Builders of indexing tables, camera stations and small assembly machines need a compact hollow rotary actuator with a stepper motor. It turns a workpiece or tool while air hoses and wires run through the middle. We sell motion components to such builders from a catalogue. The product sits in the middle to upper price range, so cost matters, but accuracy sells it.

The table must hold its load when power fails and know its position on restart, with no battery to change. Hoses must not rub on a turning wall. It works indoors, in air up to 40 °C.

The 85 mm square frame bolts to a machine plate with four M6 on a 70 mm square and two 5 mm pins at (39, −29) and (−39, 29) from the table axis, seen from the front with y upward. The plate may be cut out 50 mm wide between the upper screws, down to the hose hole. Tools centre in a 52 H7 recess, 3 mm deep, or on 70 h7, with six M4 and two 5 H7 pins on a 62.5 mm circle. Our mains driver supplies two phases at 1 A chopped from rectified mains, a switched 24 V output of 2.5 W, and 5 V with RS-485. Cables leave away from the table axis.

We have casting, moulding, sheet-metal, machining, gear-cutting and electronics suppliers, heat treatment, and our own assembly.

| Target | Value |
|---|---|
| Yearly volume | 5,000 |
| Payload | 50 kg: 500 N along the axis, or across it at the face; 10 N m tilt |
| Torque, low speed | 4.5 N m |
| Top speed, light load | 200 r/min |
| Held without power | 2.7 N m |
| Position kept | 100 table turns |
| Lost motion | 3 arcmin at most |
| Hose passage | 30 mm at least |
| Table face above plate | 40 mm at most |
| Behind plate | 115 mm at most |
| Above table axis, without cable bends | 80 mm at most |
| Hand on the drive, 75 mm behind plate | 150 N |
| Mass with leads | 1.8 kg at most |
| Protection | IP40 |

# The design

**Where the torque comes from**

The brief leaves 40 mm in front of the plate for anything that surrounds the hoses, and a 50 mm slot behind it. That nearly settles the layout.

A ring motor round the bore would need no gears. A 42 mm stepper with a 26 mm rotor, 18 mm long with its magnet, should give about 0.32 N m. Torque grows with diameter squared, so a 60 mm rotor gives (60/26)² × 0.32 = 1.7 N m over the same length. For 4.5 N m plus 0.3 N m of drag I would need about 51 mm of rotor, which is too deep. The motor therefore goes beside the bore, through the slot. The 42 mm size fits and the next standard one, 57 mm, doesn't.

A 33 mm bore and half the motor need 16.5 + 21 = 37.5 mm between axes. I take 38, which leaves the hoses 0.5 mm. A belt fails here: with a 72 mm wheel, 18:1 leaves a 4 mm pulley. One spur stage works, with module 0.4 and 10 teeth on 180. The motor then turns at 3,600 r/min for 200 at the table. Ten teeth would be undercut, so the pinion is shifted by +0.5 and the gear by −0.5, which keeps the centres at 38.

At 4.5 N m, with the drag, the teeth carry 4.8/0.036 = 133 N, or 142 N with the separating force. The pinion overhangs its bearing. Its roots are 3.4 mm across, and where the teeth end, 142 N × 4.4 mm over 3.86 mm³ gives about 160 MPa. With roots so thin there is no room for a pressed-on pinion, so I cut it on the shaft, in case-hardened 16MnCr5. Behind the teeth the shaft flares to its 8 mm journal on the hob's own radius, without a notch. The free end bends away under load, so each flank rises 0.017 mm toward it. I estimate tooth contact at about 1,400 MPa at rated torque and 2,000 in a stall. That needs a life test.

**Taking out the backlash**

Cast and machined centres won't give 3 arcmin by themselves. The motor's 22 mm pilot sits in a steel ring bored 0.1 mm off centre, which turns in the frame. A quarter turn either way moves the pinion 0.1 mm, and 2 × tan 20° × 0.1 = 0.073 mm of backlash is 7 arcmin at the gear. The ring is set with the unit's own motor until the play is gone over half a table turn, then locked with retaining compound. The cost is that motor and frame stay a pair.

**A table that is its own bearing**

The inner race is bolted to the frame and stands still, so the hoses touch nothing that turns. Two thin ball bearings 7 mm apart would each see 10,000/7 = 1,430 N from the tilt, and would add fits and run-out. I use crossed rollers instead: 50 of 3 mm on a 49 mm circle, running directly in the table and the inner race. Each direction has 25. The worst roller takes 57 N from 500 N across the table, 32 N more because that load acts at the face, 14 mm ahead of the rollers, and 46 N from 10 N m of tilt. Over a contact line of 1.7 mm that is about 1,400 MPa, modest for hardened 100Cr6, which stands 4,000 at rest.

Each ring is one piece, so the rollers enter through a 5 mm radial hole in the inner race. A pinned plug shuts it, and its groove is ground together with the race. Six M3 screws hold the race on a 44 mm spigot. Their heads sit in notches that open into the bore without narrowing it. With the face load 21 mm ahead of their joint, tilt loads the worst one by 2 × 20,500/(6 × 19.25) = 355 N; even in class 8.8 its proof load is 2,900 N.

The gear ring is separate from the table: the table wants bearing steel hardened at the raceway, the gear a thin case on small teeth. It is pressed on a 54 mm spigot and screwed.

**The motor**

It is a two-phase hybrid: eight stator poles, 50 rotor teeth and a 0.06 mm air gap. Both brackets centre in the honed stator bore, since that gap allows no chain of loose fits. A stainless sleeve keeps the steel shaft from shorting the rotor magnet. The mesh force puts 187 N on the front bearing and 45 N on the rear one. The front one is bonded in, so that the load can't shift the pinion.

At 1 A and 3.9 ohm a phase the winding loses 7.8 W. Polyester film and moulded insulators keep it off the iron. The phases come from rectified mains, so the earth core is screwed to bare metal on the rear bracket, and the metal outlet above carries an M4 earth screw.

**Holding and remembering**

A brake on the table would need 2.7 N m; on the motor shaft it needs 0.15. Three springs of 11 N press a friction disc at 10.9 mm mean radius on two faces: 2 × 33 × 0.0109 × 0.4 = 0.29 N m, or 5.2 N m at the table. A 24 V coil of 2 W has to release it: I estimate a pull of 40 N, hot and over the widest gap, against the springs' 33 N. That is to be tested.

An encoder on the table would know one turn, not 100. I count the motor's 1,800 turns with small gears. A 21-tooth gear on the shaft turns wheels of 25 and 27 teeth, and the 25 turns one of 24. They repeat every 25, 9 and 8 shaft turns, so together every 1,800. Each carries a magnet under one sensor board, and nothing needs a battery.

**Making it**

At 5,000 a year, tools pay for the shaped pieces. Frame, brackets, brake housing and motor outlet are die-cast in A380, with draft, and with stock where they are cut. Laminations are stamped and bonded. Insulators, counting gears, carrier and cap are moulded. Races, shaft and gear ring are turned, hardened and ground. Rollers, ball bearings, seals, magnets and plugs are bought, and the stator coils are wound in place.

**Assembly, leads and service**

The table bearing is filled, takes its gear ring, and is screwed to the frame from behind. The motor is stacked from its front bracket: stator with its lead soldered on, rotor, rear bracket, brake, housing, encoder. Two M3 × 55 screws keep it closed on its own, and two M3 × 85 from the rear hold it to the frame. It comes off whole, but goes back only on its own frame, as the eccentric ring is bonded in.

Three leads leave the top through screwed outlets: motor, brake and encoder. None crosses the turning joint. The encoder lead has a loop under the cap, so it can be plugged in with the cap held open.

**Check against the brief**

- Payload: met, by the roller and screw loads above.
- Torque: to be tested. An average 0.32 N m gives 0.32 × 18 × 0.95 − 0.3 = 5.2 N m. In the worst rotor position, hot, I expect 0.29, which leaves 4.7. This is my thinnest margin.
- Speed, 200 r/min: to be tested.
- Holding, 2.7 N m: met down to a friction of 0.21.
- Position over 100 turns: met, 1,800/18.
- Lost motion: to be tested; I estimate 1.9 arcmin.
- Hose passage: met, 33 mm for 30.
- Table face: met, 35 mm of 40. Behind the plate: met, 101 mm of 115. Above the axis: met, 71.7 mm of 80.
- Hand load: met. 150 N × 76.5 mm puts about 310 N on the upper long screw, whose proof load in class 10.9 is 4,180 N.
- Mass: met, about 1.5 kg of 1.8 with leads.
- IP40 and running in 40 °C air: to be tested. The seals are thin and springless, to save torque.
- Interfaces to plate, tools and driver: met in size and place, and the brake takes 2 W of 2.5. The 52 H7 and 70 h7 fits aren't in the model yet, and must go on the table's drawing.
- Cost: not costed; pieces and tools must be priced before release.

The weak spots are the pinion's teeth in a stall, whose flanks aren't finished after hardening, and the paired motor and frame.

design.py (build123d, millimetres) builds the pieces and their assembly, and ends with product, the parts list, where each made piece names the folder of its shop programs. Part 1 of 3:

FILE: design.py
"""Hollow rotary actuator, frame size 85: an 18:1 table on crossed rollers, driven by a hybrid stepper with brake and absolute encoder.

Table-side pieces have z along the table axis, from the mounting face to the table, and y toward the motor.
Motor pieces have z along the motor axis, from the mounting face to the rear, and y toward the outlets.
"""
from functools import cache
from math import acos, atan2, cos, degrees, pi, radians, sin, sqrt, tan

from build123d import *


# General
STOCK = 0.5  # left on castings for the cutter
DRAFT, SHELL_DRAFT, CORE_DRAFT, DEEP_DRAFT = 1, 0.6, 3, 2  # outside, on the motor's shells, on short and on long cores
CAST_FILLET = 1
LEAD_IN = 0.3  # also the break on the open cut edges of the frame and on the table's holes, which isn't drawn
PRESS, PLAY, GLUE = 0.03, 0.04, 0.1  # on the diameter: added to a pressed shaft, taken off a spigot, left round a magnet
PITCH = {2: 0.4, 2.5: 0.45, 3: 0.5, 4: 0.7}
CLEAR = {2: 2.3, 2.5: 2.8, 3: 3.4, 6: 6.6}
DRILL_POINT = 140
PRESSURE_ANGLE = 20

# Frame
FRAME, FRAME_CORNER, FLANGE, BORE = 85, 7.5, 9, 33
MOUNT_SQUARE = 70  # four M6 to the machine plate
PIN, FRAME_PINS = 5, [(39, -29), (-39, 29)]  # H7 dowel holes
WALL_R, WALL_STEP, RIM_R, WALL_TOP, SCALLOP_R = 45.5, 17, 44.7, 22, 6
NOSE_WIDTH, NOSE_HEIGHT, LUG_ROOT_R = 14, 3, 3
SENSOR_HOLES = [(-7, 51), (7, 51)]  # M2.5 for a home sensor
RELIEF, RELIEF_DEPTH, FACE_R, PAD_R, PIN_PAD_R = 77, 1, 33.3, 9.5, 6.5
STEP_R, STEP_TOP, CHANNEL_R, CHANNEL_FLOOR = 30.5, 8.5, 37.3, 5
RACE_SPIGOT, RACE_SEAT = 44, 14
RACE_SCREW_R, RACE_SCREWS, RACE_SCREW_START, RACE_SCREW_SEAT, RACE_SCREW_NOTCH = 19.25, 6, 30, 3.5, 6.5
PINION_POCKET, PILOT_DEPTH = 7, 3.2
ECCENTRIC_D, ECCENTRIC_HEIGHT, ECCENTRIC_THROW, ECCENTRIC_SLOT, PILOT_FIT = 24, 3, 0.1, (2, 0.8), 0.02  # the ring round the motor's pilot, which sets the mesh
LUG_THREAD, LUG_POCKET, LUG_POCKET_DEPTH, LUG_POCKETS = 6.8, 4.5, 4, [((-16, 39.5), (-16, 47)), ((16, 39.5), (16, 47)), ((-9, 55.8), (9, 55.8))]

# Table and crossed roller bearing
TABLE_D, TABLE_FOOT, TABLE_FACE, RECESS_D, RECESS_FLOOR = 70, 10, 35, 52, 27.5
TOOL_CIRCLE, TOOL_SCREWS, TOOL_THREAD, TOOL_PIN_DEPTH = 62.5, 6, 8, 6
FLAG_Z, FLAG_ANGLE, FLAG_THREAD = 28, 11.5, 4  # two M2.5 for a home flag
TABLE_TURN = -22
ROLLERS, ROLLER_D, ROLLER_LENGTH, ROLLER_R, ROLLER_Z = 50, 3, 2.9, 24.5, 21  # a full row, graded to a light preload
GROOVE, RACE_GAP, GROOVE_RELIEF = ROLLER_D / sqrt(2), 0.5, 0.8  # half the diagonal of the rollers' way; each ring stands back from its middle
NECK_D, RACE_SHOULDER, RACE_TOP, RACE_THREAD = 42, 27, 31.5, 4.3
PLUG_D, PLUG_FIT, PLUG_SUNK, PLUG_TIP, PLUG_PIN_D, PLUG_PIN_LENGTH = 5, 0.005, 0.3, 23.9, 2, 12  # h5 in H7, on a pin without play
PLUG_ROOT, PLUG_RELIEF_D = ROLLER_R - GROOVE, 1  # its groove is ground with the ring's, pinned in place, so that the raceway runs on without a step
SEAL_D, SEAL_SQUEEZE = 82, 0.1
SEAL_LIP = 0.5  # thin and without a spring, for little drag

# Gear stage, 18:1
MODULE, PINION_TEETH, GEAR_TEETH, SHIFT = 0.4, 10, 180, 0.5
PINION_D, TOOTH_CASE = 5.1, 0.08  # the pinion's tips are shortened to a land wider than two cases
PINION_TAPER = 0.017  # each flank rises so much toward the free end, which bends away under load
GEAR_THINNING = 2 * PINION_TAPER  # the gear makes room for the taper; the free end meshes without backlash, and springs over the gear's run-out
CENTRES = MODULE * (PINION_TEETH + GEAR_TEETH) / 2
GEAR_FOOT, GEAR_TOP, GEAR_BORE, GEAR_RIM = 6, 14, 54, 67
GEAR_SCREW_R, GEAR_SCREWS, GEAR_SCREW_SEAT, GEAR_SCREW_HEAD, GEAR_THREAD = 30.5, 6, 11.5, 5, 4.3

# Motor, NEMA 17: 42 square, four M3 on 31, pilot 22
MOTOR, MOTOR_CHAMFER, TIE_SQUARE, PILOT_D, PILOT_HEIGHT = 42, 4, 31, 22, 2
STATOR_FRONT, STATOR_REAR, BRACKET_REAR, HOUSING_REAR, CAP_REAR, CAP_TOP = 11, 32, 51.5, 83, 98.5, 101
SHEET = 0.5
STACK = STATOR_REAR - STATOR_FRONT
STATOR_SHEETS = round(STACK / SHEET)
STATOR_BORE, AIR_GAP, POLES, POLE_TEETH, POLE_WIDTH, SHOE_BACK, YOKE_FLAT = 26, 0.06, 8, 6, 4, 14.3, 18.5
ROTOR_TEETH, TOOTH_GAP, TOOTH_DEPTH, SLOT_MOUTH = 50, 1, 0.5, 1.3
ROTOR_FRONT, CORE_SHEETS, MAGNET_D, MAGNET_THICK, ROTOR_PRESS = 12.3, 16, 24, 2, 0.05
SLEEVE_D, SLEEVE_FLAT, SLEEVE_FLANGE, SLEEVE_FRONT, SLEEVE_REAR = 12, 5.4, 13.6, 11.3, 30.8  # non-magnetic, so that the shaft doesn't short the magnet
STACK_HOLES, STACK_HOLE_D, STACK_HOLE_R = 5, 2, 8.5  # for the pins of the stacking jig
FILM, FILM_PLAY, WEDGE_LEG, WEDGE_OVER = 0.2, 0.03, 3.2, 3  # polyester lines each slot from end to end, and a wedge of it shuts the mouth
LINER, LINER_LENGTH, LINER_END, LINER_FLANGE, LINER_MOUTH = 0.8, 3.5, 0.8, 5, 1.8  # the insulator's noses lap the film
COIL_BUILD, COIL_GAP = 3.2, 0.6  # at the coil's ends, and between two coils
TERMINAL_PLATE, TERMINAL_LUG, TERMINAL_NOTCH, TERMINAL_COLLAR, TERMINAL_SEAT = 1.2, 1.5, 2.2, 2.9, 0.8
TERMINAL_EDGE = 17.8  # under the lead's bush the plate's edge stands back, for the stub of its gate
TERMINAL_R, TERMINAL_PITCH, TERMINAL_D, TERMINAL_BORE, TERMINAL_LENGTH = 16.1, 5.2, 1.3, 0.9, 2.4  # 1.8 from the bracket through air, and over 2.5 along the plate
WINDING_ROOM, FRONT_FLOOR, REAR_FLOOR, SPIGOT_HEIGHT = 19, 3.5, 47, 1
RIB_WIDTH, RIB_TOP, TAG_RIB, TAG_RIB_ANGLE = 5, 43, 7, 60  # under the brake's screws, and under the earth tag's
BEARING_BORE, BEARING_D, BEARING_WIDTH, BEARING_RING, BEARING_BALL = 6, 19, 6, 10.2, 3.5  # 626 at the rear
FRONT_BORE, FRONT_RING, FRONT_BALL, FRONT_LIP = 8, 11.5, 3.2, 15  # 698 behind the pinion
JOURNAL_FIT, BEARING_FIT = 0.006, 0.01  # k5 and H7
SPIGOT_FIT, FRONT_FIT = 0.01, 0.02  # the brackets' spigots centre the rotor in its air gap; the front bearing is bonded in its seat
FRONT_BEARING, REAR_BEARING, WAVE_ROOM, LIP_BORE = 0, 41, 1.5, 13
WAVE_SEAT = REAR_BEARING + BEARING_WIDTH + WAVE_ROOM
TIE_SEAT, TIE_HEAD, TIE_THREAD = 3.3, 6, 7.6  # two screws sunk in the motor's face hold it together
GASKET_D, GASKET_BORE, GASKET_THICK = 21, 14, 1.5  # squeezed by a fifth
PINION_TIP, PINION_ROOT, COLLAR_D, ROTOR_SEAT = -14.5, -5.6, 9.8, 8
HOB_D, FLARE_D = 18, 3.6  # from the teeth's roots the shaft flares up to its journal on the hob's radius, without a notch
STEM_D, TAIL_D, TAIL_FLAT, HUB_FLAT, TIP_D, TIP_PRESS, SHAFT_END = 5.8, 5, 2.1, 6, 3, 0.02, 89.4  # the stem ends in the brake hub's shoulder

# Brake
BRAKE_D, YOKE_BORE, YOKE_FACE = 35, 7, 68.5
COIL_IN, COIL_OUT, COIL_DEPTH, COIL_SUNK = 15, 24.2, 14, 0.5  # pulls about 40 N when hot, on 22.8 V, over the widest gap
COIL_LEAD_HOLE, COIL_LEAD_SLOT, LEAD_WAY, LEAD_WAY_FLOOR = 4, 3, 4, 19.6  # the coil's wires drop into a slot of the yoke, and a groove of the housing passes over them
BRAKE_CIRCLE_R, BRAKE_SCREWS, BRAKE_THREAD = 14.6, 3, 6.8
SPRING_D, SPRING_WIRE, SPRING_COILS, SPRING_FREE, SPRING_BORE, SPRING_DEPTH = 3.2, 0.5, 10, 12.6, 3.5, 9  # 11 N each, which hold 2.7 N m at the table down to a friction of 0.21
BRAKE_GAP, ARMATURE_THICK, DISC_THICK, PLATE_THICK = 0.2, 2.3, 3, 1.4  # the widest gap: graded spacers set it to 0.1 to 0.2
ARMATURE_Z = YOKE_FACE + BRAKE_GAP
DISC_Z = ARMATURE_Z + ARMATURE_THICK
PLATE_Z = DISC_Z + DISC_THICK
PLATE_BORE, SPACER_D, SPACER_PLAY, SPACER_FIT, SPACER_SEAT = 14, 4, 0.4, 0.1, 3
DISC_D, DISC_BAND, DISC_RELIEF, DISC_LEAD_IN = 24.6, 19, 0.2, 0.5  # it bears outside the band's diameter only
HUB_FRONT, HUB_LENGTH, HUB_ROOT, HUB_TIP, HUB_TEETH, HUB_TOOTH, HUB_PLAY, HUB_SCREW_Z = 71.6, 7.7, 10, 13, 6, 4, 0.1, 77  # the play is on each flank
REGISTER_D, REGISTER_HEIGHT = 37.5, 1.5
HOUSING_ROOM_R, HOUSING_STEP, HOUSING_WELL_R, HOUSING_FLOOR, HOUSING_BORE, CHANNEL_WIDTH = 18.5, 76.5, 17.5, 80, 13, 6
NOTCH_R, NOTCH_FLOOR = 3.3, 79

# Encoder: 21 teeth against 25, 24 and 27 repeat after 1,800 turns
COUNT_MODULE, COUNT_BACKLASH, COUNT_TEETH = 0.45, 0.05, {1: 21, 2: 25, 3: 24, 4: 27}
COUNT_TRAIN = {2: (1, -118), 3: (2, -9), 4: (1, 18)}  # the gear that drives each, and the direction from it
COUNT_Z, COUNT_WIDTH, COUNT_HUB_D, MAGNET_FACE = 85.3, 1.8, 6, 91.5
COUNT_MAGNET_D, COUNT_MAGNET_THICK = 4, 2
PIVOT_D, PIVOT_HEAD, PIVOT_HEAD_THICK, PIVOT_NECK, PIVOT_FOOT, PIVOT_PRESS, PIVOT_PLAY, END_PLAY = 1.5, 2.6, 0.7, 88.3, HOUSING_REAR, 0.012, 0.2, 0.15  # knurled
FIRST_GEAR_FOOT, FIRST_GEAR_HUB, FIRST_GEAR_TEETH = 83.5, 7.6, (84.9, 87.6)  # wider than the others by the stator stack's tolerance
CUP_FOOT, CUP_FLANGE, CUP_D, CUP_BORE, CUP_FLOOR = 87.8, 11.8, 10.5, 8.8, 89.9  # soft steel, which keeps the centre magnet's field from the other sensors
CUP_ZINC = 0.005  # the hub is barrel-plated whole, and its bore is reamed larger by the zinc
RING_MAGNET_D, RING_MAGNET_THICK, CENTRE_MAGNET_D, CENTRE_MAGNET_THICK = 13.6, 3, 4, 2
CARRIER_R, CARRIER_FLOOR, CARRIER_RIM, CARRIER_WALL, GEAR_ROOM = 16.6, 1.5, 4.5, 0.9, 0.4
CARRIER_PILOT, CARRIER_PLAY, CARRIER_BORE, PIVOT_BOSS = 1.5, 0.12, 10.8, 3.6
CARRIER_SCREW_R, CARRIER_SCREW_ANGLES = 13.3, (-24, 98, 196)
POSTS, POST_D, POST_HOLE, POST_HOLE_DEPTH = [(4.2, 11.3), (-16, 3.4), (0, -16.4)], 3.6, 1.45, 5.6
BOARD_Z, BOARD_THICK, BOARD_R, BOARD_FLAT, BOARD_HOLE, BOARD_GAP = 93.5, 1, 18.8, 15, 1.9, 0.6
SOCKET_AT, SOCKET_SIZE, BOARD_PLUG_SIZE = (-3, 7), (6, 4.25, 2.9), (5, 5, 1.9)  # JST SH, four ways
CAP_WALL, CAP_BOSS_D, CAP_BOSS_CHAMFER = 1.4, 36, 1
CAP_SCREWS, CAP_SCREW_SEAT, CAP_SCREW_HEAD, CAP_THREAD = [(-16.2, 16.2), (16.2, -16.2)], 85, 4.8, 4.7
CAP_DOME_R, CAP_RIB, CAP_RIB_FOOT, CAP_PILOT_HOLE = 15.5, 2.4, 13.3, 2.15
CAP_TUBE_R = CAP_SCREW_HEAD / 2 + CAP_WALL

# Outlets, leads and plugs
MOTOR_OUTLET_Z, BRAKE_OUTLET_Z, ENCODER_OUTLET_Z = 41.5, 60, 92.5
OUTLET_WIDTH, OUTLET_HEIGHT, OUTLET_CROWN_R, OUTLET_CORNER = 27, 10.7, 55, 0.8
OUTLET_SCREW_X, OUTLET_SCREW_SEAT, OUTLET_SCREW_HEAD, OUTLET_POST = 9.5, 8, 5.3, 3.6
MOTOR_OUTLET_SPAN, MOTOR_OUTLET_WALL, MOTOR_OUTLET_SCREW_Y, SLOPE_START, SLOPE, OUTLET_NOSE = (-19, 9.5), 1.8, -3, -6.5, 26, 6.2
LEAD_OUTLET_SPAN, LEAD_OUTLET_WALL = (-6, 6), 1.3
OUTLET_HOLE_DEPTH, CABLE_SLOT_DEPTH, OUTLET_THREAD = 4.5, 4, 5
EARTH_Y, EARTH_Z, EARTH_BLOCK, EARTH_SPOT, EARTH_WASHER = 4.5, 4.8, 7, 9, 0.8
EARTH_FACE = OUTLET_WIDTH / 2 - LEAD_IN
TAG_X, TAG_Z, TAG_THICK, TAG_WASHER, TAG_THREAD = 8.6, 45.9, 0.5, 0.4, 4.7  # on the rear bracket, under the outlet
MOTOR_CABLE, THIN_CABLE, BUSH_WALL, BUSH_TOP, BUSH_BEAD = 7.5, 5.5, 1.25, 12.7, 0.4
MOTOR_BUSH_FLANGE, LEAD_BUSH_FLANGE, BUSH_FLANGE_THICK = (11.6, 11.6, 1.5), (11.2, 8.8, 1.5), 3  # length, width and corner
CORE, SIGNAL_CORE, WINDING_WIRE = 1.2, 0.7, 0.3
JACKET_END, EARTH_SLOT, EARTH_WAY, BUSH_LINING, BUSH_NECK = 6, 2.6, 153, 0.6, 2.4  # inside the outlets
MOTOR_HOLE, THIN_HOLE = MOTOR_CABLE + 2 * BUSH_LINING, THIN_CABLE + 2 * BUSH_LINING
PLUG_PITCH, PLUG_BODY, PLUG_LENGTH, PLUG_SILO = 4.2, 10, 19.6, 3.6  # Mini-Fit Jr
SHELL_SIZE, COVER_SIZE, COVER_SLIT, COVER_HORN = (11, 5.6, 9), (18.8, 11, 33), 0.6, (1.2, 4, 2.5)  # six-way serial plug

AXIS_Z = FRAME / 2
MOTOR_Z = AXIS_Z + CENTRES
MOTOR_TOP = MOTOR_Z + MOTOR / 2
ABOVE, BELOW = (Align.CENTER, Align.CENTER, Align.MIN), (Align.CENTER, Align.CENTER, Align.MAX)


def polar(r, angle, about=(0, 0)):
    return about[0] + r * cos(radians(angle)), about[1] + r * sin(radians(angle))


def circle_of(r, count, start=0):
    return [polar(r, start + 360 * k / count) for k in range(count)]


def square_of(side):
    return [(x * side / 2, y * side / 2) for x, y in ((1, 1), (-1, -1), (-1, 1), (1, -1))]


def lean(height, angle):
    return height * tan(radians(angle))


def tip_diameter(module, teeth, shift=0):
    return module * (teeth + 2 + 2 * shift)


def drill_depth(d, thread):
    return thread + 1.5 * PITCH[d] + 0.05


MOUNT_HOLES, TIES = square_of(MOUNT_SQUARE), square_of(TIE_SQUARE)
NOTCHED, COVERED = TIES[:2], TIES[2:]
LUG_HOLES = [(x, CENTRES + y) for x, y in TIES]  # the long screws take one diagonal or the other, as the leads point
RACE_HOLES = circle_of(RACE_SCREW_R, RACE_SCREWS, RACE_SCREW_START)
GEAR_HOLES = circle_of(GEAR_SCREW_R, GEAR_SCREWS)
TOOL_HOLES, TOOL_PINS = circle_of(TOOL_CIRCLE / 2, TOOL_SCREWS, 90), circle_of(TOOL_CIRCLE / 2, 2)
BRAKE_HOLES, SPRING_HOLES = circle_of(BRAKE_CIRCLE_R, BRAKE_SCREWS), circle_of(BRAKE_CIRCLE_R, BRAKE_SCREWS, 60)
CARRIER_SCREWS = [polar(CARRIER_SCREW_R, a) for a in CARRIER_SCREW_ANGLES]
OUTLET_SCREWS = (-OUTLET_SCREW_X, OUTLET_SCREW_X)
MOTOR_SEAT = (ECCENTRIC_THROW, CENTRES)  # the eccentric ring is drawn in the middle of its range
LINER_INSIDE = LINER + lean(LINER_FLANGE + LINER_LENGTH, SHELL_DRAFT)  # from the iron to the wire, at the tips of the insulator's noses
TERMINALS = [polar(side * TERMINAL_PITCH / 2, pole + 90, polar(TERMINAL_R, pole)) for pole in (45, 135) for side in (-1, 1)]
PIVOTS, COUNT_PHASE = {1: (0, 0)}, {1: 0}
for gear, (driver, way) in COUNT_TRAIN.items():
    PIVOTS[gear] = polar(COUNT_MODULE * (COUNT_TEETH[driver] + COUNT_TEETH[gear]) / 2, way, PIVOTS[driver])
    COUNT_PHASE[gear] = way + 180 - (180 - (way - COUNT_PHASE[driver]) * COUNT_TEETH[driver]) / COUNT_TEETH[gear]


# ---------------------------------------------------------------- Shared features

def level(z):
    return Plane.XY.offset(z)


def on_top(z, points=((0, 0),)):
    """Places on a face that looks toward +z."""
    return Locations(*[(x, y, z) for x, y in points])


def from_below(z, points=((0, 0),)):
    """Places on a face that looks toward -z."""
    return Locations(*[Plane((x, y, z), x_dir=(1, 0, 0), z_dir=(0, 0, -1)) for x, y in points])


def on_motor_top(z, xs=(0,)):
    """Places on the side of the motor that carries the outlets."""
    return Locations(*[Plane((x, MOTOR / 2, z), x_dir=(1, 0, 0), z_dir=(0, 1, 0)) for x in xs])


def section(points, radius=0, corners=()):
    """Half section (r, z) of a round piece or cut, with the listed corners rounded."""
    face = Face(Wire.make_polygon([(r, 0, z) for r, z in points]))
    picked = [v for v in face.vertices() if any((Vector(v) - Vector(points[k][0], 0, points[k][1])).length < 1e-6 for k in corners)]
    return face.fillet_2d(radius, picked) if picked else face


class Turned(BasePartObject):
    """A half section (r, z) turned about the local z axis."""

    def __init__(self, points, radius=0, corners=(), mode=Mode.ADD):
        super().__init__(Solid.revolve(section(points, radius, corners), 360, Axis.Z), mode=mode)


class Drilled(Turned):
    """A blind hole that ends in the drill's point."""

    def __init__(self, d, depth):
        super().__init__([(0, 0), (d / 2, 0), (d / 2, -depth), (0, -depth - lean(d / 2, 90 - DRILL_POINT / 2))], mode=Mode.SUBTRACT)


class Tapped(Turned):
    """A blind metric thread at its major diameter, with the rest of its tap hole."""

    def __init__(self, d, thread):
        core, depth = (d - PITCH[d]) / 2, drill_depth(d, thread)
        super().__init__([(0, 0), (d / 2, 0), (d / 2, -thread), (core, -thread), (core, -depth), (0, -depth - lean(core, 90 - DRILL_POINT / 2))], mode=Mode.SUBTRACT)


class Seat(Turned):
    """A flat-bottomed bore with a lead-in at its mouth."""

    def __init__(self, d, depth):
        super().__init__([(0, 0), (d / 2 + LEAD_IN, 0), (d / 2, -LEAD_IN), (d / 2, -depth), (0, -depth)], mode=Mode.SUBTRACT)


class Cored(Turned):
    """A hole as a core pin leaves it: d at the mouth, narrower further in."""

    def __init__(self, d, depth, draft=CORE_DRAFT, radius=0):
        super().__init__([(0, 0), (d / 2, 0), (d / 2 - lean(depth, draft), -depth), (0, -depth)], radius, (2,) if radius else (), Mode.SUBTRACT)


class FacedRound(Turned):
    """The cut that faces a casting all round a spigot, and the spigot's end with its lead-in."""

    def __init__(self, d, height):
        r, over = d / 2, height + 2 * STOCK
        super().__init__([(r, 0), (MOTOR, 0), (MOTOR, over), (0, over), (0, height), (r - LEAD_IN, height), (r, height - LEAD_IN)], mode=Mode.SUBTRACT)


def make_ring(outside, bore, length):
    with BuildPart() as part:
        with BuildSketch():
            Circle(outside / 2)
            Circle(bore / 2, mode=Mode.SUBTRACT)
        extrude(amount=length)
    return part.part


def tooth_gap(module, teeth, shift=0, backlash=0):
    """The gap between two involute teeth, on +x."""
    alpha, pitch_r = radians(PRESSURE_ANGLE), module * teeth / 2
    base, root, tip = pitch_r * cos(alpha), pitch_r + module * (shift - 1.25), pitch_r + module * (shift + 1)

    def flank(r, side):
        roll = acos(min(base / r, 1))
        half_tooth = (pi / 2 + 2 * shift * tan(alpha) - backlash / module) / teeth + tan(alpha) - alpha - tan(roll) + roll
        return polar(r, side * degrees(pi / teeth - half_tooth))

    foot = max(base, root)
    with BuildSketch() as gap:
        with BuildLine():
            for side in (1, -1):
                ThreePointArc(flank(foot, side), flank((foot + tip) / 2, side), flank(tip, side))
                if root < foot:
                    Line(flank(root, side), flank(foot, side))
            Line(flank(root, 1), flank(root, -1))
            Polyline(flank(tip, 1), (tip + module, 0), flank(tip, -1))
        make_face()
    return gap.sketch


def gear_outline(module, teeth, shift=0, backlash=0):
    gap = tooth_gap(module, teeth, shift, backlash)
    with BuildSketch() as outline:
        Circle(tip_diameter(module, teeth, shift) / 2)
        with PolarLocations(0, teeth):
            add(gap, mode=Mode.SUBTRACT)
    return outline.sketch


def motor_outline(z, top=0):
    """The motor's chamfered square; top is stock on the side of the outlets."""
    a, b = MOTOR / 2, MOTOR / 2 - MOTOR_CHAMFER
    with BuildSketch(level(z)) as outline:
        Polygon((a, -b), (a, b), (b - top, a + top), (top - b, a + top), (-a, b), (-a, -b), (-b, -a), (b, -a), align=None)
    return outline.sketch


def corner_notches(z, screws, radius):
    """Squares that open the motor's corners, rounded about the screws in them."""
    with BuildSketch(level(z)) as notches:
        with Locations(*[(x + (MOTOR / 2 - radius) * x / abs(x), y + (MOTOR / 2 - radius) * y / abs(y)) for x, y in screws]):
            RectangleRounded(MOTOR, MOTOR, radius)
    return notches.sketch


def octagon(z, flat, corner=0):
    with BuildSketch(level(z)) as outline:
        RegularPolygon(flat, POLES, major_radius=False, rotation=180 / POLES)
        if corner:
            fillet(outline.vertices(), corner)
    return outline.sketch


# ---------------------------------------------------------------- Frame and table

@cache
def frame_casting():
    half, side, end = FRAME / 2, MOTOR / 2, CENTRES + MOTOR / 2
    with BuildPart() as part:
        # square flange with the motor lug, drawn up to the top of the wall
        with BuildSketch(level(-STOCK)) as plan:
            RectangleRounded(FRAME, FRAME, FRAME_CORNER)
            lug = [(side, 0), (side, end - MOTOR_CHAMFER), (side - MOTOR_CHAMFER, end), (NOSE_WIDTH / 2 + NOSE_HEIGHT, end), (NOSE_WIDTH / 2, end + NOSE_HEIGHT)]
            Polygon(*lug, *[(-x, y) for x, y in reversed(lug)], align=None)
            fillet([v for v in plan.vertices() if abs(abs(v.X) - side) + abs(v.Y - half) < 1e-6], LUG_ROOT_R)
        extrude(amount=WALL_TOP + STOCK, taper=DRAFT)
        # round gear wall in two steps, flat toward the lug at the top, with room for the four screw heads
        Turned([(WALL_R, FLANGE), (FRAME, FLANGE), (FRAME, WALL_TOP), (RIM_R - lean(WALL_TOP - WALL_STEP, DRAFT), WALL_TOP),
                (RIM_R, WALL_STEP), (WALL_R - lean(WALL_STEP - FLANGE, DRAFT), WALL_STEP)], CAST_FILLET / 2, (0, 4), Mode.SUBTRACT)
        with BuildSketch(Plane.YZ):
            Polygon((half, WALL_STEP), (end, WALL_STEP), (end, WALL_TOP), (half - lean(WALL_TOP - WALL_STEP, DRAFT), WALL_TOP), align=None)
        extrude(amount=half, both=True, mode=Mode.SUBTRACT)
        with on_top(WALL_TOP, MOUNT_HOLES):
            Cored(2 * SCALLOP_R, WALL_TOP - FLANGE, DRAFT)
        # gear chamber round the spigot of the inner race, and the bore
        spigot, bore, seal, top = RACE_SPIGOT / 2 + STOCK, BORE / 2 - STOCK / 2, SEAL_D / 2 - STOCK, RACE_SEAT + STOCK
        Turned([(0, -STOCK), (bore, -STOCK), (bore - lean(RACE_SEAT / 2, CORE_DRAFT), RACE_SEAT / 2), (bore, top), (spigot, top),
                (spigot + lean(top - STEP_TOP, CORE_DRAFT), STEP_TOP), (STEP_R, STEP_TOP), (STEP_R + STOCK, CHANNEL_FLOOR), (CHANNEL_R, CHANNEL_FLOOR),
                (CHANNEL_R + lean(WALL_STEP - CHANNEL_FLOOR, CORE_DRAFT), WALL_STEP + STOCK), (seal, WALL_STEP + STOCK),
                (seal + lean(WALL_TOP - WALL_STEP, CORE_DRAFT), WALL_TOP), (0, WALL_TOP)], CAST_FILLET, (5, 7, 8, 10), Mode.SUBTRACT)
        # relief in the mounting face
        with BuildSketch(level(-STOCK)) as relief:
            Rectangle(RELIEF, RELIEF)
            Circle(FACE_R, mode=Mode.SUBTRACT)
            with Locations((0, CENTRES)):
                Rectangle(MOTOR + 2, MOTOR, mode=Mode.SUBTRACT)
            with Locations(*MOUNT_HOLES):
                Circle(PAD_R, mode=Mode.SUBTRACT)
            with Locations(*FRAME_PINS):
                Circle(PIN_PAD_R, mode=Mode.SUBTRACT)
            fillet(relief.vertices(), CAST_FILLET)
        extrude(amount=STOCK + RELIEF_DEPTH, mode=Mode.SUBTRACT)
        # pockets under the motor keep the lug's walls even
        with BuildSketch(level(-STOCK)):
            for ends in LUG_POCKETS:
                SlotArc(Edge.make_line(*ends), LUG_POCKET)
        extrude(amount=STOCK + LUG_POCKET_DEPTH, taper=2 * CORE_DRAFT, mode=Mode.SUBTRACT)
        fillet(part.edges(Select.LAST).group_by(Axis.Z)[-1], CAST_FILLET)
        with from_below(-STOCK, [MOTOR_SEAT]):
            Cored(ECCENTRIC_D - STOCK, PILOT_DEPTH, 2 * CORE_DRAFT, CAST_FILLET)
        with from_below(-STOCK, MOUNT_HOLES):
            Cored(CLEAR[6] - STOCK, FLANGE + STOCK)
    return part.part


def make_frame():
    with BuildPart() as part:
        add(frame_casting())
        split(bisect_by=Plane.XY)
        # seats of the inner race and the seal, and the bore
        spigot, foot = (RACE_SPIGOT - PLAY) / 2, TABLE_FOOT
        Turned([(spigot, foot - STOCK / 2), (STEP_R, foot - STOCK / 2), (STEP_R, WALL_STEP), (0, WALL_STEP), (0, 0), (BORE / 2, 0), (BORE / 2, RACE_SEAT),
                (spigot - LEAD_IN, RACE_SEAT), (spigot, RACE_SEAT - LEAD_IN)], mode=Mode.SUBTRACT)
        with on_top(WALL_TOP):
            Seat(SEAL_D, WALL_TOP - WALL_STEP)
        # screws of the inner race, their heads in notches of the bore
        with BuildSketch():
            with PolarLocations(RACE_SCREW_R - RACE_SCREW_NOTCH / 2, RACE_SCREWS, RACE_SCREW_START):
                SlotCenterToCenter(RACE_SCREW_NOTCH, RACE_SCREW_NOTCH)
        extrude(amount=RACE_SCREW_SEAT, mode=Mode.SUBTRACT)
        # motor seat
        with from_below(0, [MOTOR_SEAT]):
            Seat(ECCENTRIC_D, PILOT_DEPTH)
        with from_below(0, [(0, CENTRES)]):
            Hole(PINION_POCKET / 2, WALL_STEP + LEAD_IN)
        with from_below(0, LUG_HOLES):
            Tapped(3, LUG_THREAD)
        for points, d in ((RACE_HOLES, CLEAR[3]), (MOUNT_HOLES, CLEAR[6]), (FRAME_PINS, PIN), (SENSOR_HOLES, 2.5)):
            with on_top(0, points):
                Hole(d / 2)
    return part.part


def make_eccentric_ring():
    """Stands on the floor of the motor's seat, about its own outside; a spanner in its two slots turns it."""
    r, width, depth = (ECCENTRIC_D - PILOT_FIT) / 2, *ECCENTRIC_SLOT
    with BuildPart() as part:
        Turned([(0, 0), (r - LEAD_IN, 0), (r, LEAD_IN), (r, ECCENTRIC_HEIGHT), (0, ECCENTRIC_HEIGHT)])
        with on_top(ECCENTRIC_HEIGHT, [(ECCENTRIC_THROW, 0)]):
            Seat(PILOT_D, ECCENTRIC_HEIGHT)
        with on_top(ECCENTRIC_HEIGHT):
            Box(2 * ECCENTRIC_D, width, depth, align=BELOW, mode=Mode.SUBTRACT)
    return part.part


def raceway(side):
    """A 90 degree groove with a relief for the wheel at its root: the table's (side 1) from the top down, the inner race's (-1) from below."""
    half = [(RACE_GAP, GROOVE - RACE_GAP), (GROOVE - GROOVE_RELIEF / 2, GROOVE_RELIEF / 2), (GROOVE, GROOVE_RELIEF / 2)]
    return [(ROLLER_R + side * r, ROLLER_Z + side * z) for r, z in half + [(r, -z) for r, z in reversed(half)]]


def table_section():
    """Half section of the table: outside from the foot up, inside from the face down."""
    c, out, spigot, recess, land = LEAD_IN, TABLE_D / 2, (GEAR_BORE + PRESS) / 2, RECESS_D / 2, ROLLER_R + RACE_GAP
    outside = [(spigot - c, TABLE_FOOT), (spigot, TABLE_FOOT + c), (spigot, GEAR_TOP), (out - c, GEAR_TOP), (out, GEAR_TOP + c), (out, TABLE_FACE - c), (out - c, TABLE_FACE)]
    inside = [(recess + c, TABLE_FACE), (recess, TABLE_FACE - c), (recess, RECESS_FLOOR), (land, RECESS_FLOOR), *raceway(1), (land, TABLE_FOOT + c), (land + c, TABLE_FOOT)]
    return outside + inside


def make_table():
    with BuildPart() as part:
        Turned(table_section())
        with on_top(TABLE_FACE, TOOL_HOLES):
            Tapped(4, TOOL_THREAD)
        with on_top(TABLE_FACE, TOOL_PINS):
            Drilled(PIN, TOOL_PIN_DEPTH + STOCK)
        with from_below(GEAR_TOP, GEAR_HOLES):
            Tapped(2.5, GEAR_THREAD)
        with Locations(*[Plane((*polar(TABLE_D / 2, a), FLAG_Z), z_dir=(*polar(1, a), 0)) for a in (-FLAG_ANGLE, FLAG_ANGLE)]):
            Tapped(2.5, FLAG_THREAD)
    return part.part


def make_gear_ring():
    with BuildPart() as part:
        extrude(level(GEAR_FOOT) * gear_outline(MODULE, GEAR_TEETH, -SHIFT, GEAR_THINNING), GEAR_TOP - GEAR_FOOT)
        with from_below(GEAR_FOOT):
            Seat(GEAR_RIM, TABLE_FOOT - GEAR_FOOT)
        with on_top(GEAR_TOP):
            Turned([(0, 0), (GEAR_BORE / 2 + 2 * LEAD_IN, 0), (GEAR_BORE / 2, -2 * LEAD_IN), (GEAR_BORE / 2, -GEAR_TOP), (0, -GEAR_TOP)], mode=Mode.SUBTRACT)
        with from_below(TABLE_FOOT, GEAR_HOLES):
            CounterBoreHole(CLEAR[2.5] / 2, GEAR_SCREW_HEAD / 2, GEAR_SCREW_SEAT - TABLE_FOOT, GEAR_TOP)
    return part.part


def race_section():
    """Half section of the inner race: outside from the foot up, inside from the top down."""
    c, land, neck, bore, skirt = LEAD_IN, ROLLER_R - RACE_GAP, NECK_D / 2, BORE / 2, RACE_SPIGOT / 2
    outside = [(land - c, TABLE_FOOT), (land, TABLE_FOOT + c), *raceway(-1), (land, RACE_SHOULDER), (neck, RACE_SHOULDER), (neck, RACE_TOP - 2 * c), (neck - 2 * c, RACE_TOP)]
    inside = [(bore + 2 * c, RACE_TOP), (bore, RACE_TOP - 2 * c), (bore, RACE_SEAT), (skirt, RACE_SEAT), (skirt, TABLE_FOOT + c), (skirt + c, TABLE_FOOT)]
    return outside + inside


def make_inner_race():
    with BuildPart() as part:
        Turned(race_section())
        with from_below(RACE_SEAT, RACE_HOLES):
            Tapped(3, RACE_THREAD)
        # filling hole for the rollers, and the hole of the pin that holds its plug
        with Locations(Plane((0, 0, ROLLER_Z), z_dir=(1, 0, 0))):
            Cylinder(PLUG_D / 2, TABLE_D / 2, align=ABOVE, mode=Mode.SUBTRACT)
        with from_below(RACE_SEAT, [(RACE_SCREW_R, 0)]):
            Drilled(PLUG_PIN_D, PLUG_PIN_LENGTH + STOCK)
    return part.part


def make_filling_plug():
    r, back, tip = (PLUG_D - PLUG_FIT) / 2, BORE / 2 + PLUG_SUNK, PLUG_TIP
    with BuildPart() as part:
        with Locations(Plane((0, 0, ROLLER_Z), z_dir=(1, 0, 0))):
            Turned([(0, back), (r - LEAD_IN, back), (r, back + LEAD_IN), (r, tip), (0, tip)])
        # its share of the raceway, with a drilled relief for the wheel at the root
        with Locations(Rot(0, 0, 180)):
            Turned([(PLUG_ROOT, ROLLER_Z), (ROLLER_R, ROLLER_Z - GROOVE), (ROLLER_R, ROLLER_Z + GROOVE)], mode=Mode.SUBTRACT)
        with Locations(Plane((PLUG_ROOT, 0, ROLLER_Z), z_dir=(0, 1, 0))):
            Hole(PLUG_RELIEF_D / 2)
        with on_top(ROLLER_Z, [(RACE_SCREW_R, 0)]):
            Hole(PLUG_PIN_D / 2)
    return part.part


def make_roller():
    with BuildPart() as part:
        Cylinder(ROLLER_D / 2, ROLLER_LENGTH)
        chamfer(part.edges().filter_by(GeomType.CIRCLE), 0.2)
    return part.part


def make_lip_seal(shaft, seat, width):
    """Rubber-covered grease seal without a spring: its back is at z = width, and its thin lip leans in toward z = 0."""
    lip, out, case, reach = shaft / 2 - SEAL_SQUEEZE, seat / 2 + SEAL_SQUEEZE / 2, 1.2, 1.6
    root = lip + SEAL_LIP + reach * (width - case - 1) / (width - 1)
    with BuildPart() as part:
        Turned([(out - LEAD_IN, 0), (out, LEAD_IN), (out, width), (lip + reach, width), (lip, 1), (lip + 0.8 * SEAL_LIP, 0.7),
                (root, width - case), (out - case, width - case), (out - case, 0)])
    return part.part


def make_pilot_gasket():
    return make_ring(GASKET_D, GASKET_BORE, GASKET_THICK)


# ---------------------------------------------------------------- Motor

def shaft_section():
    """Outline (r, z) of the shaft from the pinion's tip to its rear end; its fourth edge is the chord of the flare."""
    c, pinion, collar, stem = LEAD_IN, PINION_D / 2, COLLAR_D / 2, STEM_D / 2
    front, rear, seat, tail, tip = (d / 2 for d in (FRONT_BORE + JOURNAL_FIT, BEARING_BORE + JOURNAL_FIT, ROTOR_SEAT + PRESS, TAIL_D - PRESS, TIP_D + TIP_PRESS))
    shoulder, end = FRONT_BEARING + BEARING_WIDTH, REAR_BEARING + BEARING_WIDTH + c
    root = FLARE_D / 2
    flare = PINION_ROOT + sqrt((front - root) * (HOB_D - front + root))
    return [(pinion - c, PINION_TIP), (pinion, PINION_TIP + c), (pinion, PINION_ROOT - pinion + root), (root, PINION_ROOT), (front, flare), (front, shoulder), (collar, shoulder),
            (collar, SLEEVE_FRONT), (seat, SLEEVE_FRONT), (seat, REAR_BEARING - c), (seat - c, REAR_BEARING), (rear, REAR_BEARING), (rear, end), (stem, end + c),
            (stem, HUB_FRONT), (tail, HUB_FRONT), (tail, CUP_FOOT - c), (tail - c, CUP_FOOT), (tip, CUP_FOOT), (tip, SHAFT_END - c), (tip - c, SHAFT_END)]


def pinion_gap():
    """The hob's cut between two teeth, on +x: a little narrower at the free end."""
    with BuildPart() as part:
        for z, rise in ((PINION_TIP, PINION_TAPER), (PINION_ROOT, 0)):
            with BuildSketch(level(z)):
                add(tooth_gap(MODULE, PINION_TEETH, SHIFT, -2 * rise))
        loft(ruled=True)
    return part.part


def make_pinion_shaft():
    gap = pinion_gap()
    with BuildPart() as part:
        Turned([(0, PINION_TIP), *shaft_section(), (0, SHAFT_END)])
        # the flare, which the hob follows as it runs out
        with BuildSketch(Plane.XZ):
            with BuildLine():
                root, journal = shaft_section()[3:5]
                TangentArc(root, journal, tangent=(0, 1))
                Polyline(journal, (journal[0], root[1]), root)
            make_face()
        revolve(axis=Axis.Z, mode=Mode.SUBTRACT)
        with PolarLocations(0, PINION_TEETH):
            add(gap, mode=Mode.SUBTRACT)
        # flats for the brake hub's set screw, and for the first encoder gear, which stops against the end of its own
        for start, length in ((HUB_SCREW_Z - HUB_FLAT / 2, HUB_FLAT), (FIRST_GEAR_FOOT, SHAFT_END - FIRST_GEAR_FOOT)):
            with Locations((0, TAIL_FLAT, start)):
                Box(TAIL_D, TAIL_D, length, align=(Align.CENTER, Align.MIN, Align.MIN), mode=Mode.SUBTRACT)
    return part.part


def sleeve_section():
    """Outside (r, z) of the rotor's sleeve, from its rear end to its flange."""
    r, flange = (SLEEVE_D + ROTOR_PRESS) / 2, SLEEVE_FLANGE / 2
    return [(r - LEAD_IN, SLEEVE_REAR), (r, SLEEVE_REAR - LEAD_IN), (r, ROTOR_FRONT), (flange, ROTOR_FRONT), (flange, SLEEVE_FRONT)]


def make_rotor_sleeve():
    with BuildPart() as part:
        Turned([(0, SLEEVE_REAR), *sleeve_section(), (0, SLEEVE_FRONT)])
        with from_below(SLEEVE_FRONT):
            Seat(ROTOR_SEAT, SLEEVE_REAR - SLEEVE_FRONT)
        with Locations((SLEEVE_FLAT + ROTOR_PRESS / 2, 0, SLEEVE_FRONT)):
            Box(SLEEVE_D, SLEEVE_FLANGE, SLEEVE_REAR - SLEEVE_FRONT, align=(Align.MIN, Align.CENTER, Align.MIN), mode=Mode.SUBTRACT)
    return part.part


def rotor_outline(stock=0):
    """The teeth stand a quarter of a pitch off the bore's flat: the rear core is turned over, which sets it half a pitch from the front one."""
    r = STATOR_BORE / 2 - AIR_GAP
    with BuildSketch() as outline:
        Circle(r + stock)
        with PolarLocations(r, ROTOR_TEETH, 90 / ROTOR_TEETH):
            Rectangle(2 * TOOTH_DEPTH, TOOTH_GAP, mode=Mode.SUBTRACT)
    return outline.sketch


def rotor_bore():
    with BuildSketch() as bore:
        Circle(SLEEVE_D / 2)
        with Locations((SLEEVE_FLAT, 0)):
            Rectangle(SLEEVE_D, SLEEVE_D, align=(Align.MIN, Align.CENTER), mode=Mode.SUBTRACT)
    return bore.sketch


def make_rotor_lamination():
    with BuildPart() as part:
        with BuildSketch():
            add(rotor_outline())
            add(rotor_bore(), mode=Mode.SUBTRACT)
            with PolarLocations(STACK_HOLE_R, STACK_HOLES):
                Circle(STACK_HOLE_D / 2, mode=Mode.SUBTRACT)
        extrude(amount=SHEET)
    return part.part


def slot_corners(inset=0):
    """Corners of the winding slot that lies on +x between two poles, drawn in by inset."""
    a = 180 / POLES
    side, inner, outer = POLE_WIDTH / 2 + inset, SHOE_BACK + inset, YOKE_FLAT - inset
    half = [(inner / cos(radians(a)), 0), polar(side, 90 - a, polar(inner, -a)), polar(side, 90 - a, polar(outer, -a)), (outer / cos(radians(a)), 0)]
    return half + [(x, -y) for x, y in half[2:0:-1]]


def stator_bore(stock=0):
    """The bore with the gaps between the poles' teeth, and the mouths of the slots."""
    pitch = 360 / ROTOR_TEETH
    with BuildSketch() as bore:
        Circle(STATOR_BORE / 2 - stock)
        with PolarLocations(0, POLES):
            with PolarLocations(STATOR_BORE / 2, POLE_TEETH - 1, -pitch * (POLE_TEETH - 2) / 2, pitch * (POLE_TEETH - 1)):
                Rectangle(2 * TOOTH_DEPTH, TOOTH_GAP)
        with PolarLocations(SHOE_BACK, POLES, 180 / POLES):
            Rectangle(POLE_WIDTH, SLOT_MOUTH)
    return bore.sketch


def make_stator_lamination():
    with BuildPart() as part:
        with BuildSketch():
            add(motor_outline(0))
            add(stator_bore(), mode=Mode.SUBTRACT)
            with PolarLocations(0, POLES, 180 / POLES):
                Polygon(*slot_corners(), align=None, mode=Mode.SUBTRACT)
            with Locations(*TIES):
                Circle(CLEAR[3] / 2, mode=Mode.SUBTRACT)
        extrude(amount=SHEET)
    return part.part


def folded(line, length):
    """Film folded along a line of points, which is its middle, with an inside radius of its own thickness."""
    with BuildPart() as part:
        with BuildSketch():
            with BuildLine():
                FilletPolyline(*line, radius=1.5 * FILM)
            trace(line_width=FILM)
        extrude(amount=length)
    return part.part


def liner_line():
    """From one edge of the slot's mouth round the slot to the other."""
    mouth, *corners = slot_corners(FILM / 2)
    x, y = polar(SLOT_MOUTH / 2 / cos(pi / POLES), 90 + 180 / POLES, mouth)
    return [(x, -y), *corners, (x, y)]


def wedge_line():
    ridge = slot_corners(LINER_INSIDE + FILM / 2)[0]
    x, y = polar(WEDGE_LEG, 90 + 180 / POLES, ridge)
    return [(x, -y), ridge, (x, y)]


def make_slot_liner():
    return folded(liner_line(), STACK)


def make_slot_wedge():
    return folded(wedge_line(), STACK + 2 * WEDGE_OVER)


def insulator_windows():
    """The room for the wire in the eight slots, with their mouths; it is widest at the flanges."""
    mouth = [(SHOE_BACK + x, y * LINER_MOUTH / 2) for x, y in ((-1, -1), (3, -1), (3, 1), (-1, 1))]
    with BuildPart() as part:
        with BuildSketch(level(LINER_FLANGE)):
            with PolarLocations(0, POLES, 180 / POLES):
                Polygon(*mouth, align=None)
        extrude(amount=-LINER_FLANGE, taper=SHELL_DRAFT)
        # the noses' lips are parallel, as the mould's halves share them
        extrude(part.faces().group_by(Axis.Z)[0], LINER_LENGTH)
        with BuildSketch(level(LINER_FLANGE)):
            with PolarLocations(0, POLES, 180 / POLES):
                Polygon(*slot_corners(LINER), align=None)
        extrude(amount=-LINER_FLANGE - LINER_LENGTH, taper=SHELL_DRAFT)
    return part.part


def make_insulator():
    """Lies on the stack at z = 0; its noses reach into the slots, inside the film."""
    with BuildPart() as part:
        extrude(octagon(0, YOKE_FLAT), LINER_FLANGE, taper=SHELL_DRAFT)
        with BuildSketch() as noses:
            with PolarLocations(0, POLES, 180 / POLES):
                Polygon(*slot_corners(FILM + FILM_PLAY), align=None)
            fillet(noses.vertices(), 1.5 * FILM)
        extrude(amount=-LINER_LENGTH, taper=SHELL_DRAFT)
        extrude(octagon(LINER_FLANGE, SHOE_BACK), -LINER_FLANGE, taper=SHELL_DRAFT, mode=Mode.SUBTRACT)
        add(insulator_windows(), mode=Mode.SUBTRACT)
        # troughs for the coils' ends, between the inner and the outer flanges
        with BuildSketch(level(LINER_FLANGE)):
            with PolarLocations((SHOE_BACK + YOKE_FLAT) / 2, POLES):
                Rectangle(YOKE_FLAT - SHOE_BACK - 2 * LINER, 2 * POLE_WIDTH)
        extrude(amount=LINER_END - LINER_FLANGE, taper=SHELL_DRAFT, mode=Mode.SUBTRACT)
    return part.part


def make_coil():
    """Wound round the pole on +x, about the middle of the stack; it fills its half of each slot, from the wedge outward."""
    length = STACK + 2 * LINER_END
    with BuildPart() as part:
        for x in (SHOE_BACK + LINER_INSIDE + FILM, YOKE_FLAT - LINER_INSIDE):
            with BuildSketch(Plane.YZ.offset(x)):
                RectangleRounded(2 * lean(x, 180 / POLES) - COIL_GAP, length + 2 * COIL_BUILD, COIL_BUILD)
        loft(ruled=True)
        Box(MOTOR, POLE_WIDTH + 2 * LINER_INSIDE, length, mode=Mode.SUBTRACT)
    return part.part

def make_terminal_plate():
    """Lies on the rear insulator's flanges at z = 0, over three poles; two lugs locate it in the slots' mouths."""
    half = 1.5 * 360 / POLES
    with BuildPart() as part:
        with BuildSketch():
            add(octagon(0, YOKE_FLAT - GLUE))
            Polygon((0, 0), polar(MOTOR, 90 - half), polar(MOTOR, 90), polar(MOTOR, 90 + half), align=None, mode=Mode.INTERSECT)
            Circle(SHOE_BACK, mode=Mode.SUBTRACT)
            with Locations((0, TERMINAL_EDGE)):
                Rectangle(2 * OUTLET_SCREW_X, MOTOR, align=(Align.CENTER, Align.MIN), mode=Mode.SUBTRACT)
            # room for the tips of the outlet's screws
            with Locations(*[(x, YOKE_FLAT) for x in OUTLET_SCREWS]):
                Circle(TERMINAL_NOTCH, mode=Mode.SUBTRACT)
        extrude(amount=TERMINAL_PLATE)
        # a collar shrouds each terminal, which stands on a step over the hole for the coil's wire
        with on_top(TERMINAL_SEAT + TERMINAL_LENGTH, TERMINALS):
            Cylinder(TERMINAL_COLLAR / 2, TERMINAL_LENGTH, align=BELOW)
            CounterBoreHole(TERMINAL_BORE / 2, (TERMINAL_D - PIVOT_PRESS) / 2, TERMINAL_LENGTH)
        with BuildSketch():
            with PolarLocations(SHOE_BACK + TERMINAL_PLATE, 2, 90 - 180 / POLES, 720 / POLES):
                Rectangle(TERMINAL_PLATE, LINER_MOUTH - 2 * GLUE)
        extrude(amount=-TERMINAL_LUG)
    return part.part


def bracket_cup(face, floor, back, top=0):
    """A bracket as cast, from its face on the stator to its back: a cup for the coils' ends round the bearing boss."""
    way = 1 if back > face else -1
    rim, tip, boss = face - way * STOCK, face - way * (SPIGOT_HEIGHT + STOCK), STATOR_BORE / 2 + LEAD_IN
    with BuildPart() as part:
        extrude(motor_outline(rim, top), back + way * STOCK - rim, taper=SHELL_DRAFT)
        extrude(octagon(rim, WINDING_ROOM, 2 * CAST_FILLET), floor - rim, taper=CORE_DRAFT, mode=Mode.SUBTRACT)
        Turned([(0, tip), (boss, tip), (boss + lean(abs(floor - tip), CORE_DRAFT), floor), (0, floor)])
        fillet([e for e in part.edges() if abs(e.bounding_box().min.Z - floor) + abs(e.bounding_box().max.Z - floor) < 1e-3], CAST_FILLET)
    return part.part


@cache
def front_bracket_casting():
    tip, nose = STATOR_FRONT + SPIGOT_HEIGHT + STOCK, -PILOT_HEIGHT - STOCK
    with BuildPart() as part:
        add(bracket_cup(STATOR_FRONT, FRONT_FLOOR, 0))
        Turned([(0, nose), (PILOT_D / 2 + LEAD_IN, nose), (PILOT_D / 2 + STOCK, -STOCK), (0, -STOCK)])
        with on_top(tip):
            Cored(BEARING_D - STOCK, tip - FRONT_BEARING - STOCK, radius=CAST_FILLET)
        with on_top(FRONT_BEARING + STOCK):
            Cored(LIP_BORE, FRONT_BEARING + STOCK - nose, 2 * CORE_DRAFT)
    return part.part


def make_front_bracket():
    with BuildPart() as part:
        add(front_bracket_casting())
        with on_top(STATOR_FRONT):
            FacedRound(STATOR_BORE - SPIGOT_FIT, SPIGOT_HEIGHT)
        with from_below(0):
            FacedRound(PILOT_D - PILOT_FIT, PILOT_HEIGHT)
        with on_top(STATOR_FRONT + SPIGOT_HEIGHT):
            Seat(BEARING_D + FRONT_FIT, STATOR_FRONT + SPIGOT_HEIGHT - FRONT_BEARING)
            Hole(FRONT_LIP / 2)
        with on_top(0, TIES):
            Hole(CLEAR[3] / 2)
        with from_below(0, COVERED):
            Hole(TIE_HEAD / 2, TIE_SEAT)
    return part.part


@cache
def rear_bracket_casting():
    tip, back = STATOR_REAR - SPIGOT_HEIGHT - STOCK, BRACKET_REAR + STOCK
    with BuildPart() as part:
        add(bracket_cup(STATOR_REAR, REAR_FLOOR, BRACKET_REAR, STOCK))
        with BuildSketch(level(REAR_FLOOR + CAST_FILLET)):
            with PolarLocations((STATOR_BORE / 2 + WINDING_ROOM) / 2, BRAKE_SCREWS):
                Rectangle(WINDING_ROOM - STATOR_BORE / 2 + 1.6, RIB_WIDTH)
            with PolarLocations((STATOR_BORE / 2 + WINDING_ROOM) / 2, 1, TAG_RIB_ANGLE):
                Rectangle(WINDING_ROOM - STATOR_BORE / 2 + 2.6, TAG_RIB)
        extrude(amount=RIB_TOP - REAR_FLOOR - CAST_FILLET, taper=2 * CORE_DRAFT)
        # ring that locates the brake's yoke inside and its housing outside
        Turned([(BRAKE_D / 2 - STOCK, back), (REGISTER_D / 2 + STOCK, back), (REGISTER_D / 2 + LEAD_IN, back + REGISTER_HEIGHT), (BRAKE_D / 2 - LEAD_IN, back + REGISTER_HEIGHT)])
        with from_below(tip):
            Cored(BEARING_D - STOCK, WAVE_SEAT - STOCK - tip, DEEP_DRAFT, CAST_FILLET)
        with from_below(WAVE_SEAT - STOCK):
            Cored(LIP_BORE, back + STOCK - WAVE_SEAT, 2 * CORE_DRAFT)
    return part.part


def make_rear_bracket():
    with BuildPart() as part:
        add(rear_bracket_casting())
        with from_below(STATOR_REAR):
            FacedRound(STATOR_BORE - SPIGOT_FIT, SPIGOT_HEIGHT)
        with on_top(BRACKET_REAR):
            FacedRound(REGISTER_D - PLAY, REGISTER_HEIGHT)
        with on_top(BRACKET_REAR + REGISTER_HEIGHT):
            Seat(BRAKE_D, REGISTER_HEIGHT)
        with from_below(STATOR_REAR - SPIGOT_HEIGHT):
            Seat(BEARING_D + BEARING_FIT, WAVE_SEAT - STATOR_REAR + SPIGOT_HEIGHT)
        with on_top(STATOR_REAR, TIES):
            Hole(CLEAR[3] / 2)
        with on_top(BRACKET_REAR, BRAKE_HOLES):
            Tapped(2.5, BRAKE_THREAD)
        # bare seat and screws of the motor outlet and the earth tag; the cable's slot is open toward the stator, and goes over the wired lead
        split(bisect_by=Plane.XZ.offset(-MOTOR / 2))
        with BuildSketch(Plane.ZX.offset(MOTOR / 2)):
            with Locations((STATOR_REAR, 0)):
                SlotCenterToCenter(2 * (MOTOR_OUTLET_Z - STATOR_REAR), MOTOR_HOLE)
        extrude(amount=-CABLE_SLOT_DEPTH, mode=Mode.SUBTRACT)
        with on_motor_top(TAG_Z, [TAG_X]):
            Tapped(2.5, TAG_THREAD)
        with on_motor_top(MOTOR_OUTLET_Z + MOTOR_OUTLET_SCREW_Y, OUTLET_SCREWS):
            Hole(2.5 / 2, OUTLET_THREAD + 1)
    return part.part


def make_bearing_inner_ring(bore, ring, ball):
    with BuildPart() as part:
        add(make_ring(ring, bore, BEARING_WIDTH))
        with on_top(BEARING_WIDTH / 2):
            Torus((bore + BEARING_D) / 4, (ball + PLAY) / 2, mode=Mode.SUBTRACT)
    return part.part


def make_bearing_outer_ring(bore, ring, ball):
    """With its shields and its row of balls."""
    r, shield, c = BEARING_D / 2, ring / 2 + 0.3, LEAD_IN
    with BuildPart() as part:
        Turned([(shield, 0), (r - c, 0), (r, c), (r, BEARING_WIDTH - c), (r - c, BEARING_WIDTH), (shield, BEARING_WIDTH)])
        with on_top(BEARING_WIDTH / 2):
            Torus((bore + BEARING_D) / 4, ball / 2)
    return part.part


def make_wave_washer():
    """Three waves, drawn 0.3 into what they press; free, they stand 1 mm higher than their room."""
    r, width, thick, swing, steps = BEARING_D / 2 - 1.2, 2, 0.25, (WAVE_ROOM + 0.05) / 2, 4
    with BuildPart() as part:
        for half_wave in range(6):
            for k in range(steps + 1):
                a = 60 * (half_wave + k / steps)
                with BuildSketch(Plane((*polar(r, a), swing * cos(radians(3 * a))), x_dir=(*polar(1, a), 0), z_dir=(*polar(1, a - 90), 0))):
                    Rectangle(width, thick)
            loft()
    return part.part


# ---------------------------------------------------------------- Brake

def make_brake_yoke():
    r, c, floor = (BRAKE_D - PLAY) / 2, LEAD_IN, YOKE_FACE - COIL_DEPTH
    with BuildPart() as part:
        Turned([(YOKE_BORE / 2, BRACKET_REAR), (r - c, BRACKET_REAR), (r, BRACKET_REAR + c), (r, YOKE_FACE - c), (r - c, YOKE_FACE), (COIL_OUT / 2, YOKE_FACE),
                (COIL_OUT / 2, floor), (COIL_IN / 2, floor), (COIL_IN / 2, YOKE_FACE), (YOKE_BORE / 2, YOKE_FACE)])
        with on_top(YOKE_FACE, BRAKE_HOLES):
            CounterBoreHole(CLEAR[2.5] / 2, (SPACER_D + SPACER_FIT) / 2, SPACER_SEAT)
        with on_top(YOKE_FACE, SPRING_HOLES):
            Hole(SPRING_BORE / 2, SPRING_DEPTH)
        with on_motor_top(BRAKE_OUTLET_Z):
            Hole(COIL_LEAD_HOLE / 2, MOTOR / 2 - COIL_OUT / 2 + 1)
        with on_top(YOKE_FACE, [(0, (COIL_OUT + BRAKE_D) / 4)]):
            Box(COIL_LEAD_SLOT, (BRAKE_D - COIL_IN) / 2 - 1, YOKE_FACE - BRAKE_OUTLET_Z, align=BELOW, mode=Mode.SUBTRACT)
    return part.part


def armature_outline():
    with BuildSketch() as outline:
        Circle(BRAKE_D / 2)
        with PolarLocations(BRAKE_CIRCLE_R + SPACER_D / 2, BRAKE_SCREWS):
            SlotCenterToCenter(SPACER_D, SPACER_D + SPACER_PLAY, mode=Mode.SUBTRACT)
        fillet([v for v in outline.vertices() if abs(Vector(v).length - BRAKE_D / 2) < 1e-6 and abs(v.Y) > 1], 1.3)
    return outline.sketch


def make_armature():
    with BuildPart() as part:
        extrude(armature_outline(), ARMATURE_THICK)
        Hole(YOKE_BORE / 2)
    return part.part


def make_brake_plate():
    with BuildPart() as part:
        add(make_ring(BRAKE_D, PLATE_BORE, PLATE_THICK))
        with on_top(0, BRAKE_HOLES):
            Hole(CLEAR[2.5] / 2)
    return part.part


def hub_outline(play=0):
    with BuildSketch() as outline:
        with PolarLocations(HUB_TIP / 2, HUB_TEETH, 90):
            Rectangle(HUB_TIP / 2, HUB_TOOTH + 2 * play)
        Circle(HUB_TIP / 2 + play, mode=Mode.INTERSECT)
        Circle(HUB_ROOT / 2 + play)
    return outline.sketch


def make_brake_hub():
    with BuildPart() as part:
        extrude(hub_outline(), HUB_LENGTH)
        Hole(TAIL_D / 2)
        with Locations(Plane((0, 0, HUB_SCREW_Z - HUB_FRONT), z_dir=(0, 1, 0))):
            Cylinder(2.5 / 2, HUB_TIP, align=ABOVE, mode=Mode.SUBTRACT)
    return part.part


def pressed_disc(thick):
    """The friction disc as its mould leaves it: narrower at the top outside, and wider there inside."""
    with BuildPart() as part:
        Cone(DISC_D / 2, DISC_D / 2 - lean(thick, SHELL_DRAFT), thick, align=ABOVE)
        extrude(level(thick) * hub_outline(HUB_PLAY + lean(thick, SHELL_DRAFT)), -thick, taper=SHELL_DRAFT, mode=Mode.SUBTRACT)
        # both faces stand back inside the friction band, and a dish leads the hub in
        band, tip, floor = DISC_BAND / 2, HUB_TIP / 2 + LEAD_IN, DISC_THICK - DISC_RELIEF
        Turned([(0, 0), (band, 0), (band - DISC_RELIEF, DISC_RELIEF), (0, DISC_RELIEF)], mode=Mode.SUBTRACT)
        Turned([(0, thick), (band + thick - DISC_THICK, thick), (band - DISC_RELIEF, floor), (tip, floor), (HUB_ROOT / 2, floor - DISC_LEAD_IN), (0, floor - DISC_LEAD_IN)], mode=Mode.SUBTRACT)
    return part.part


def make_friction_disc():
    return pressed_disc(DISC_THICK)
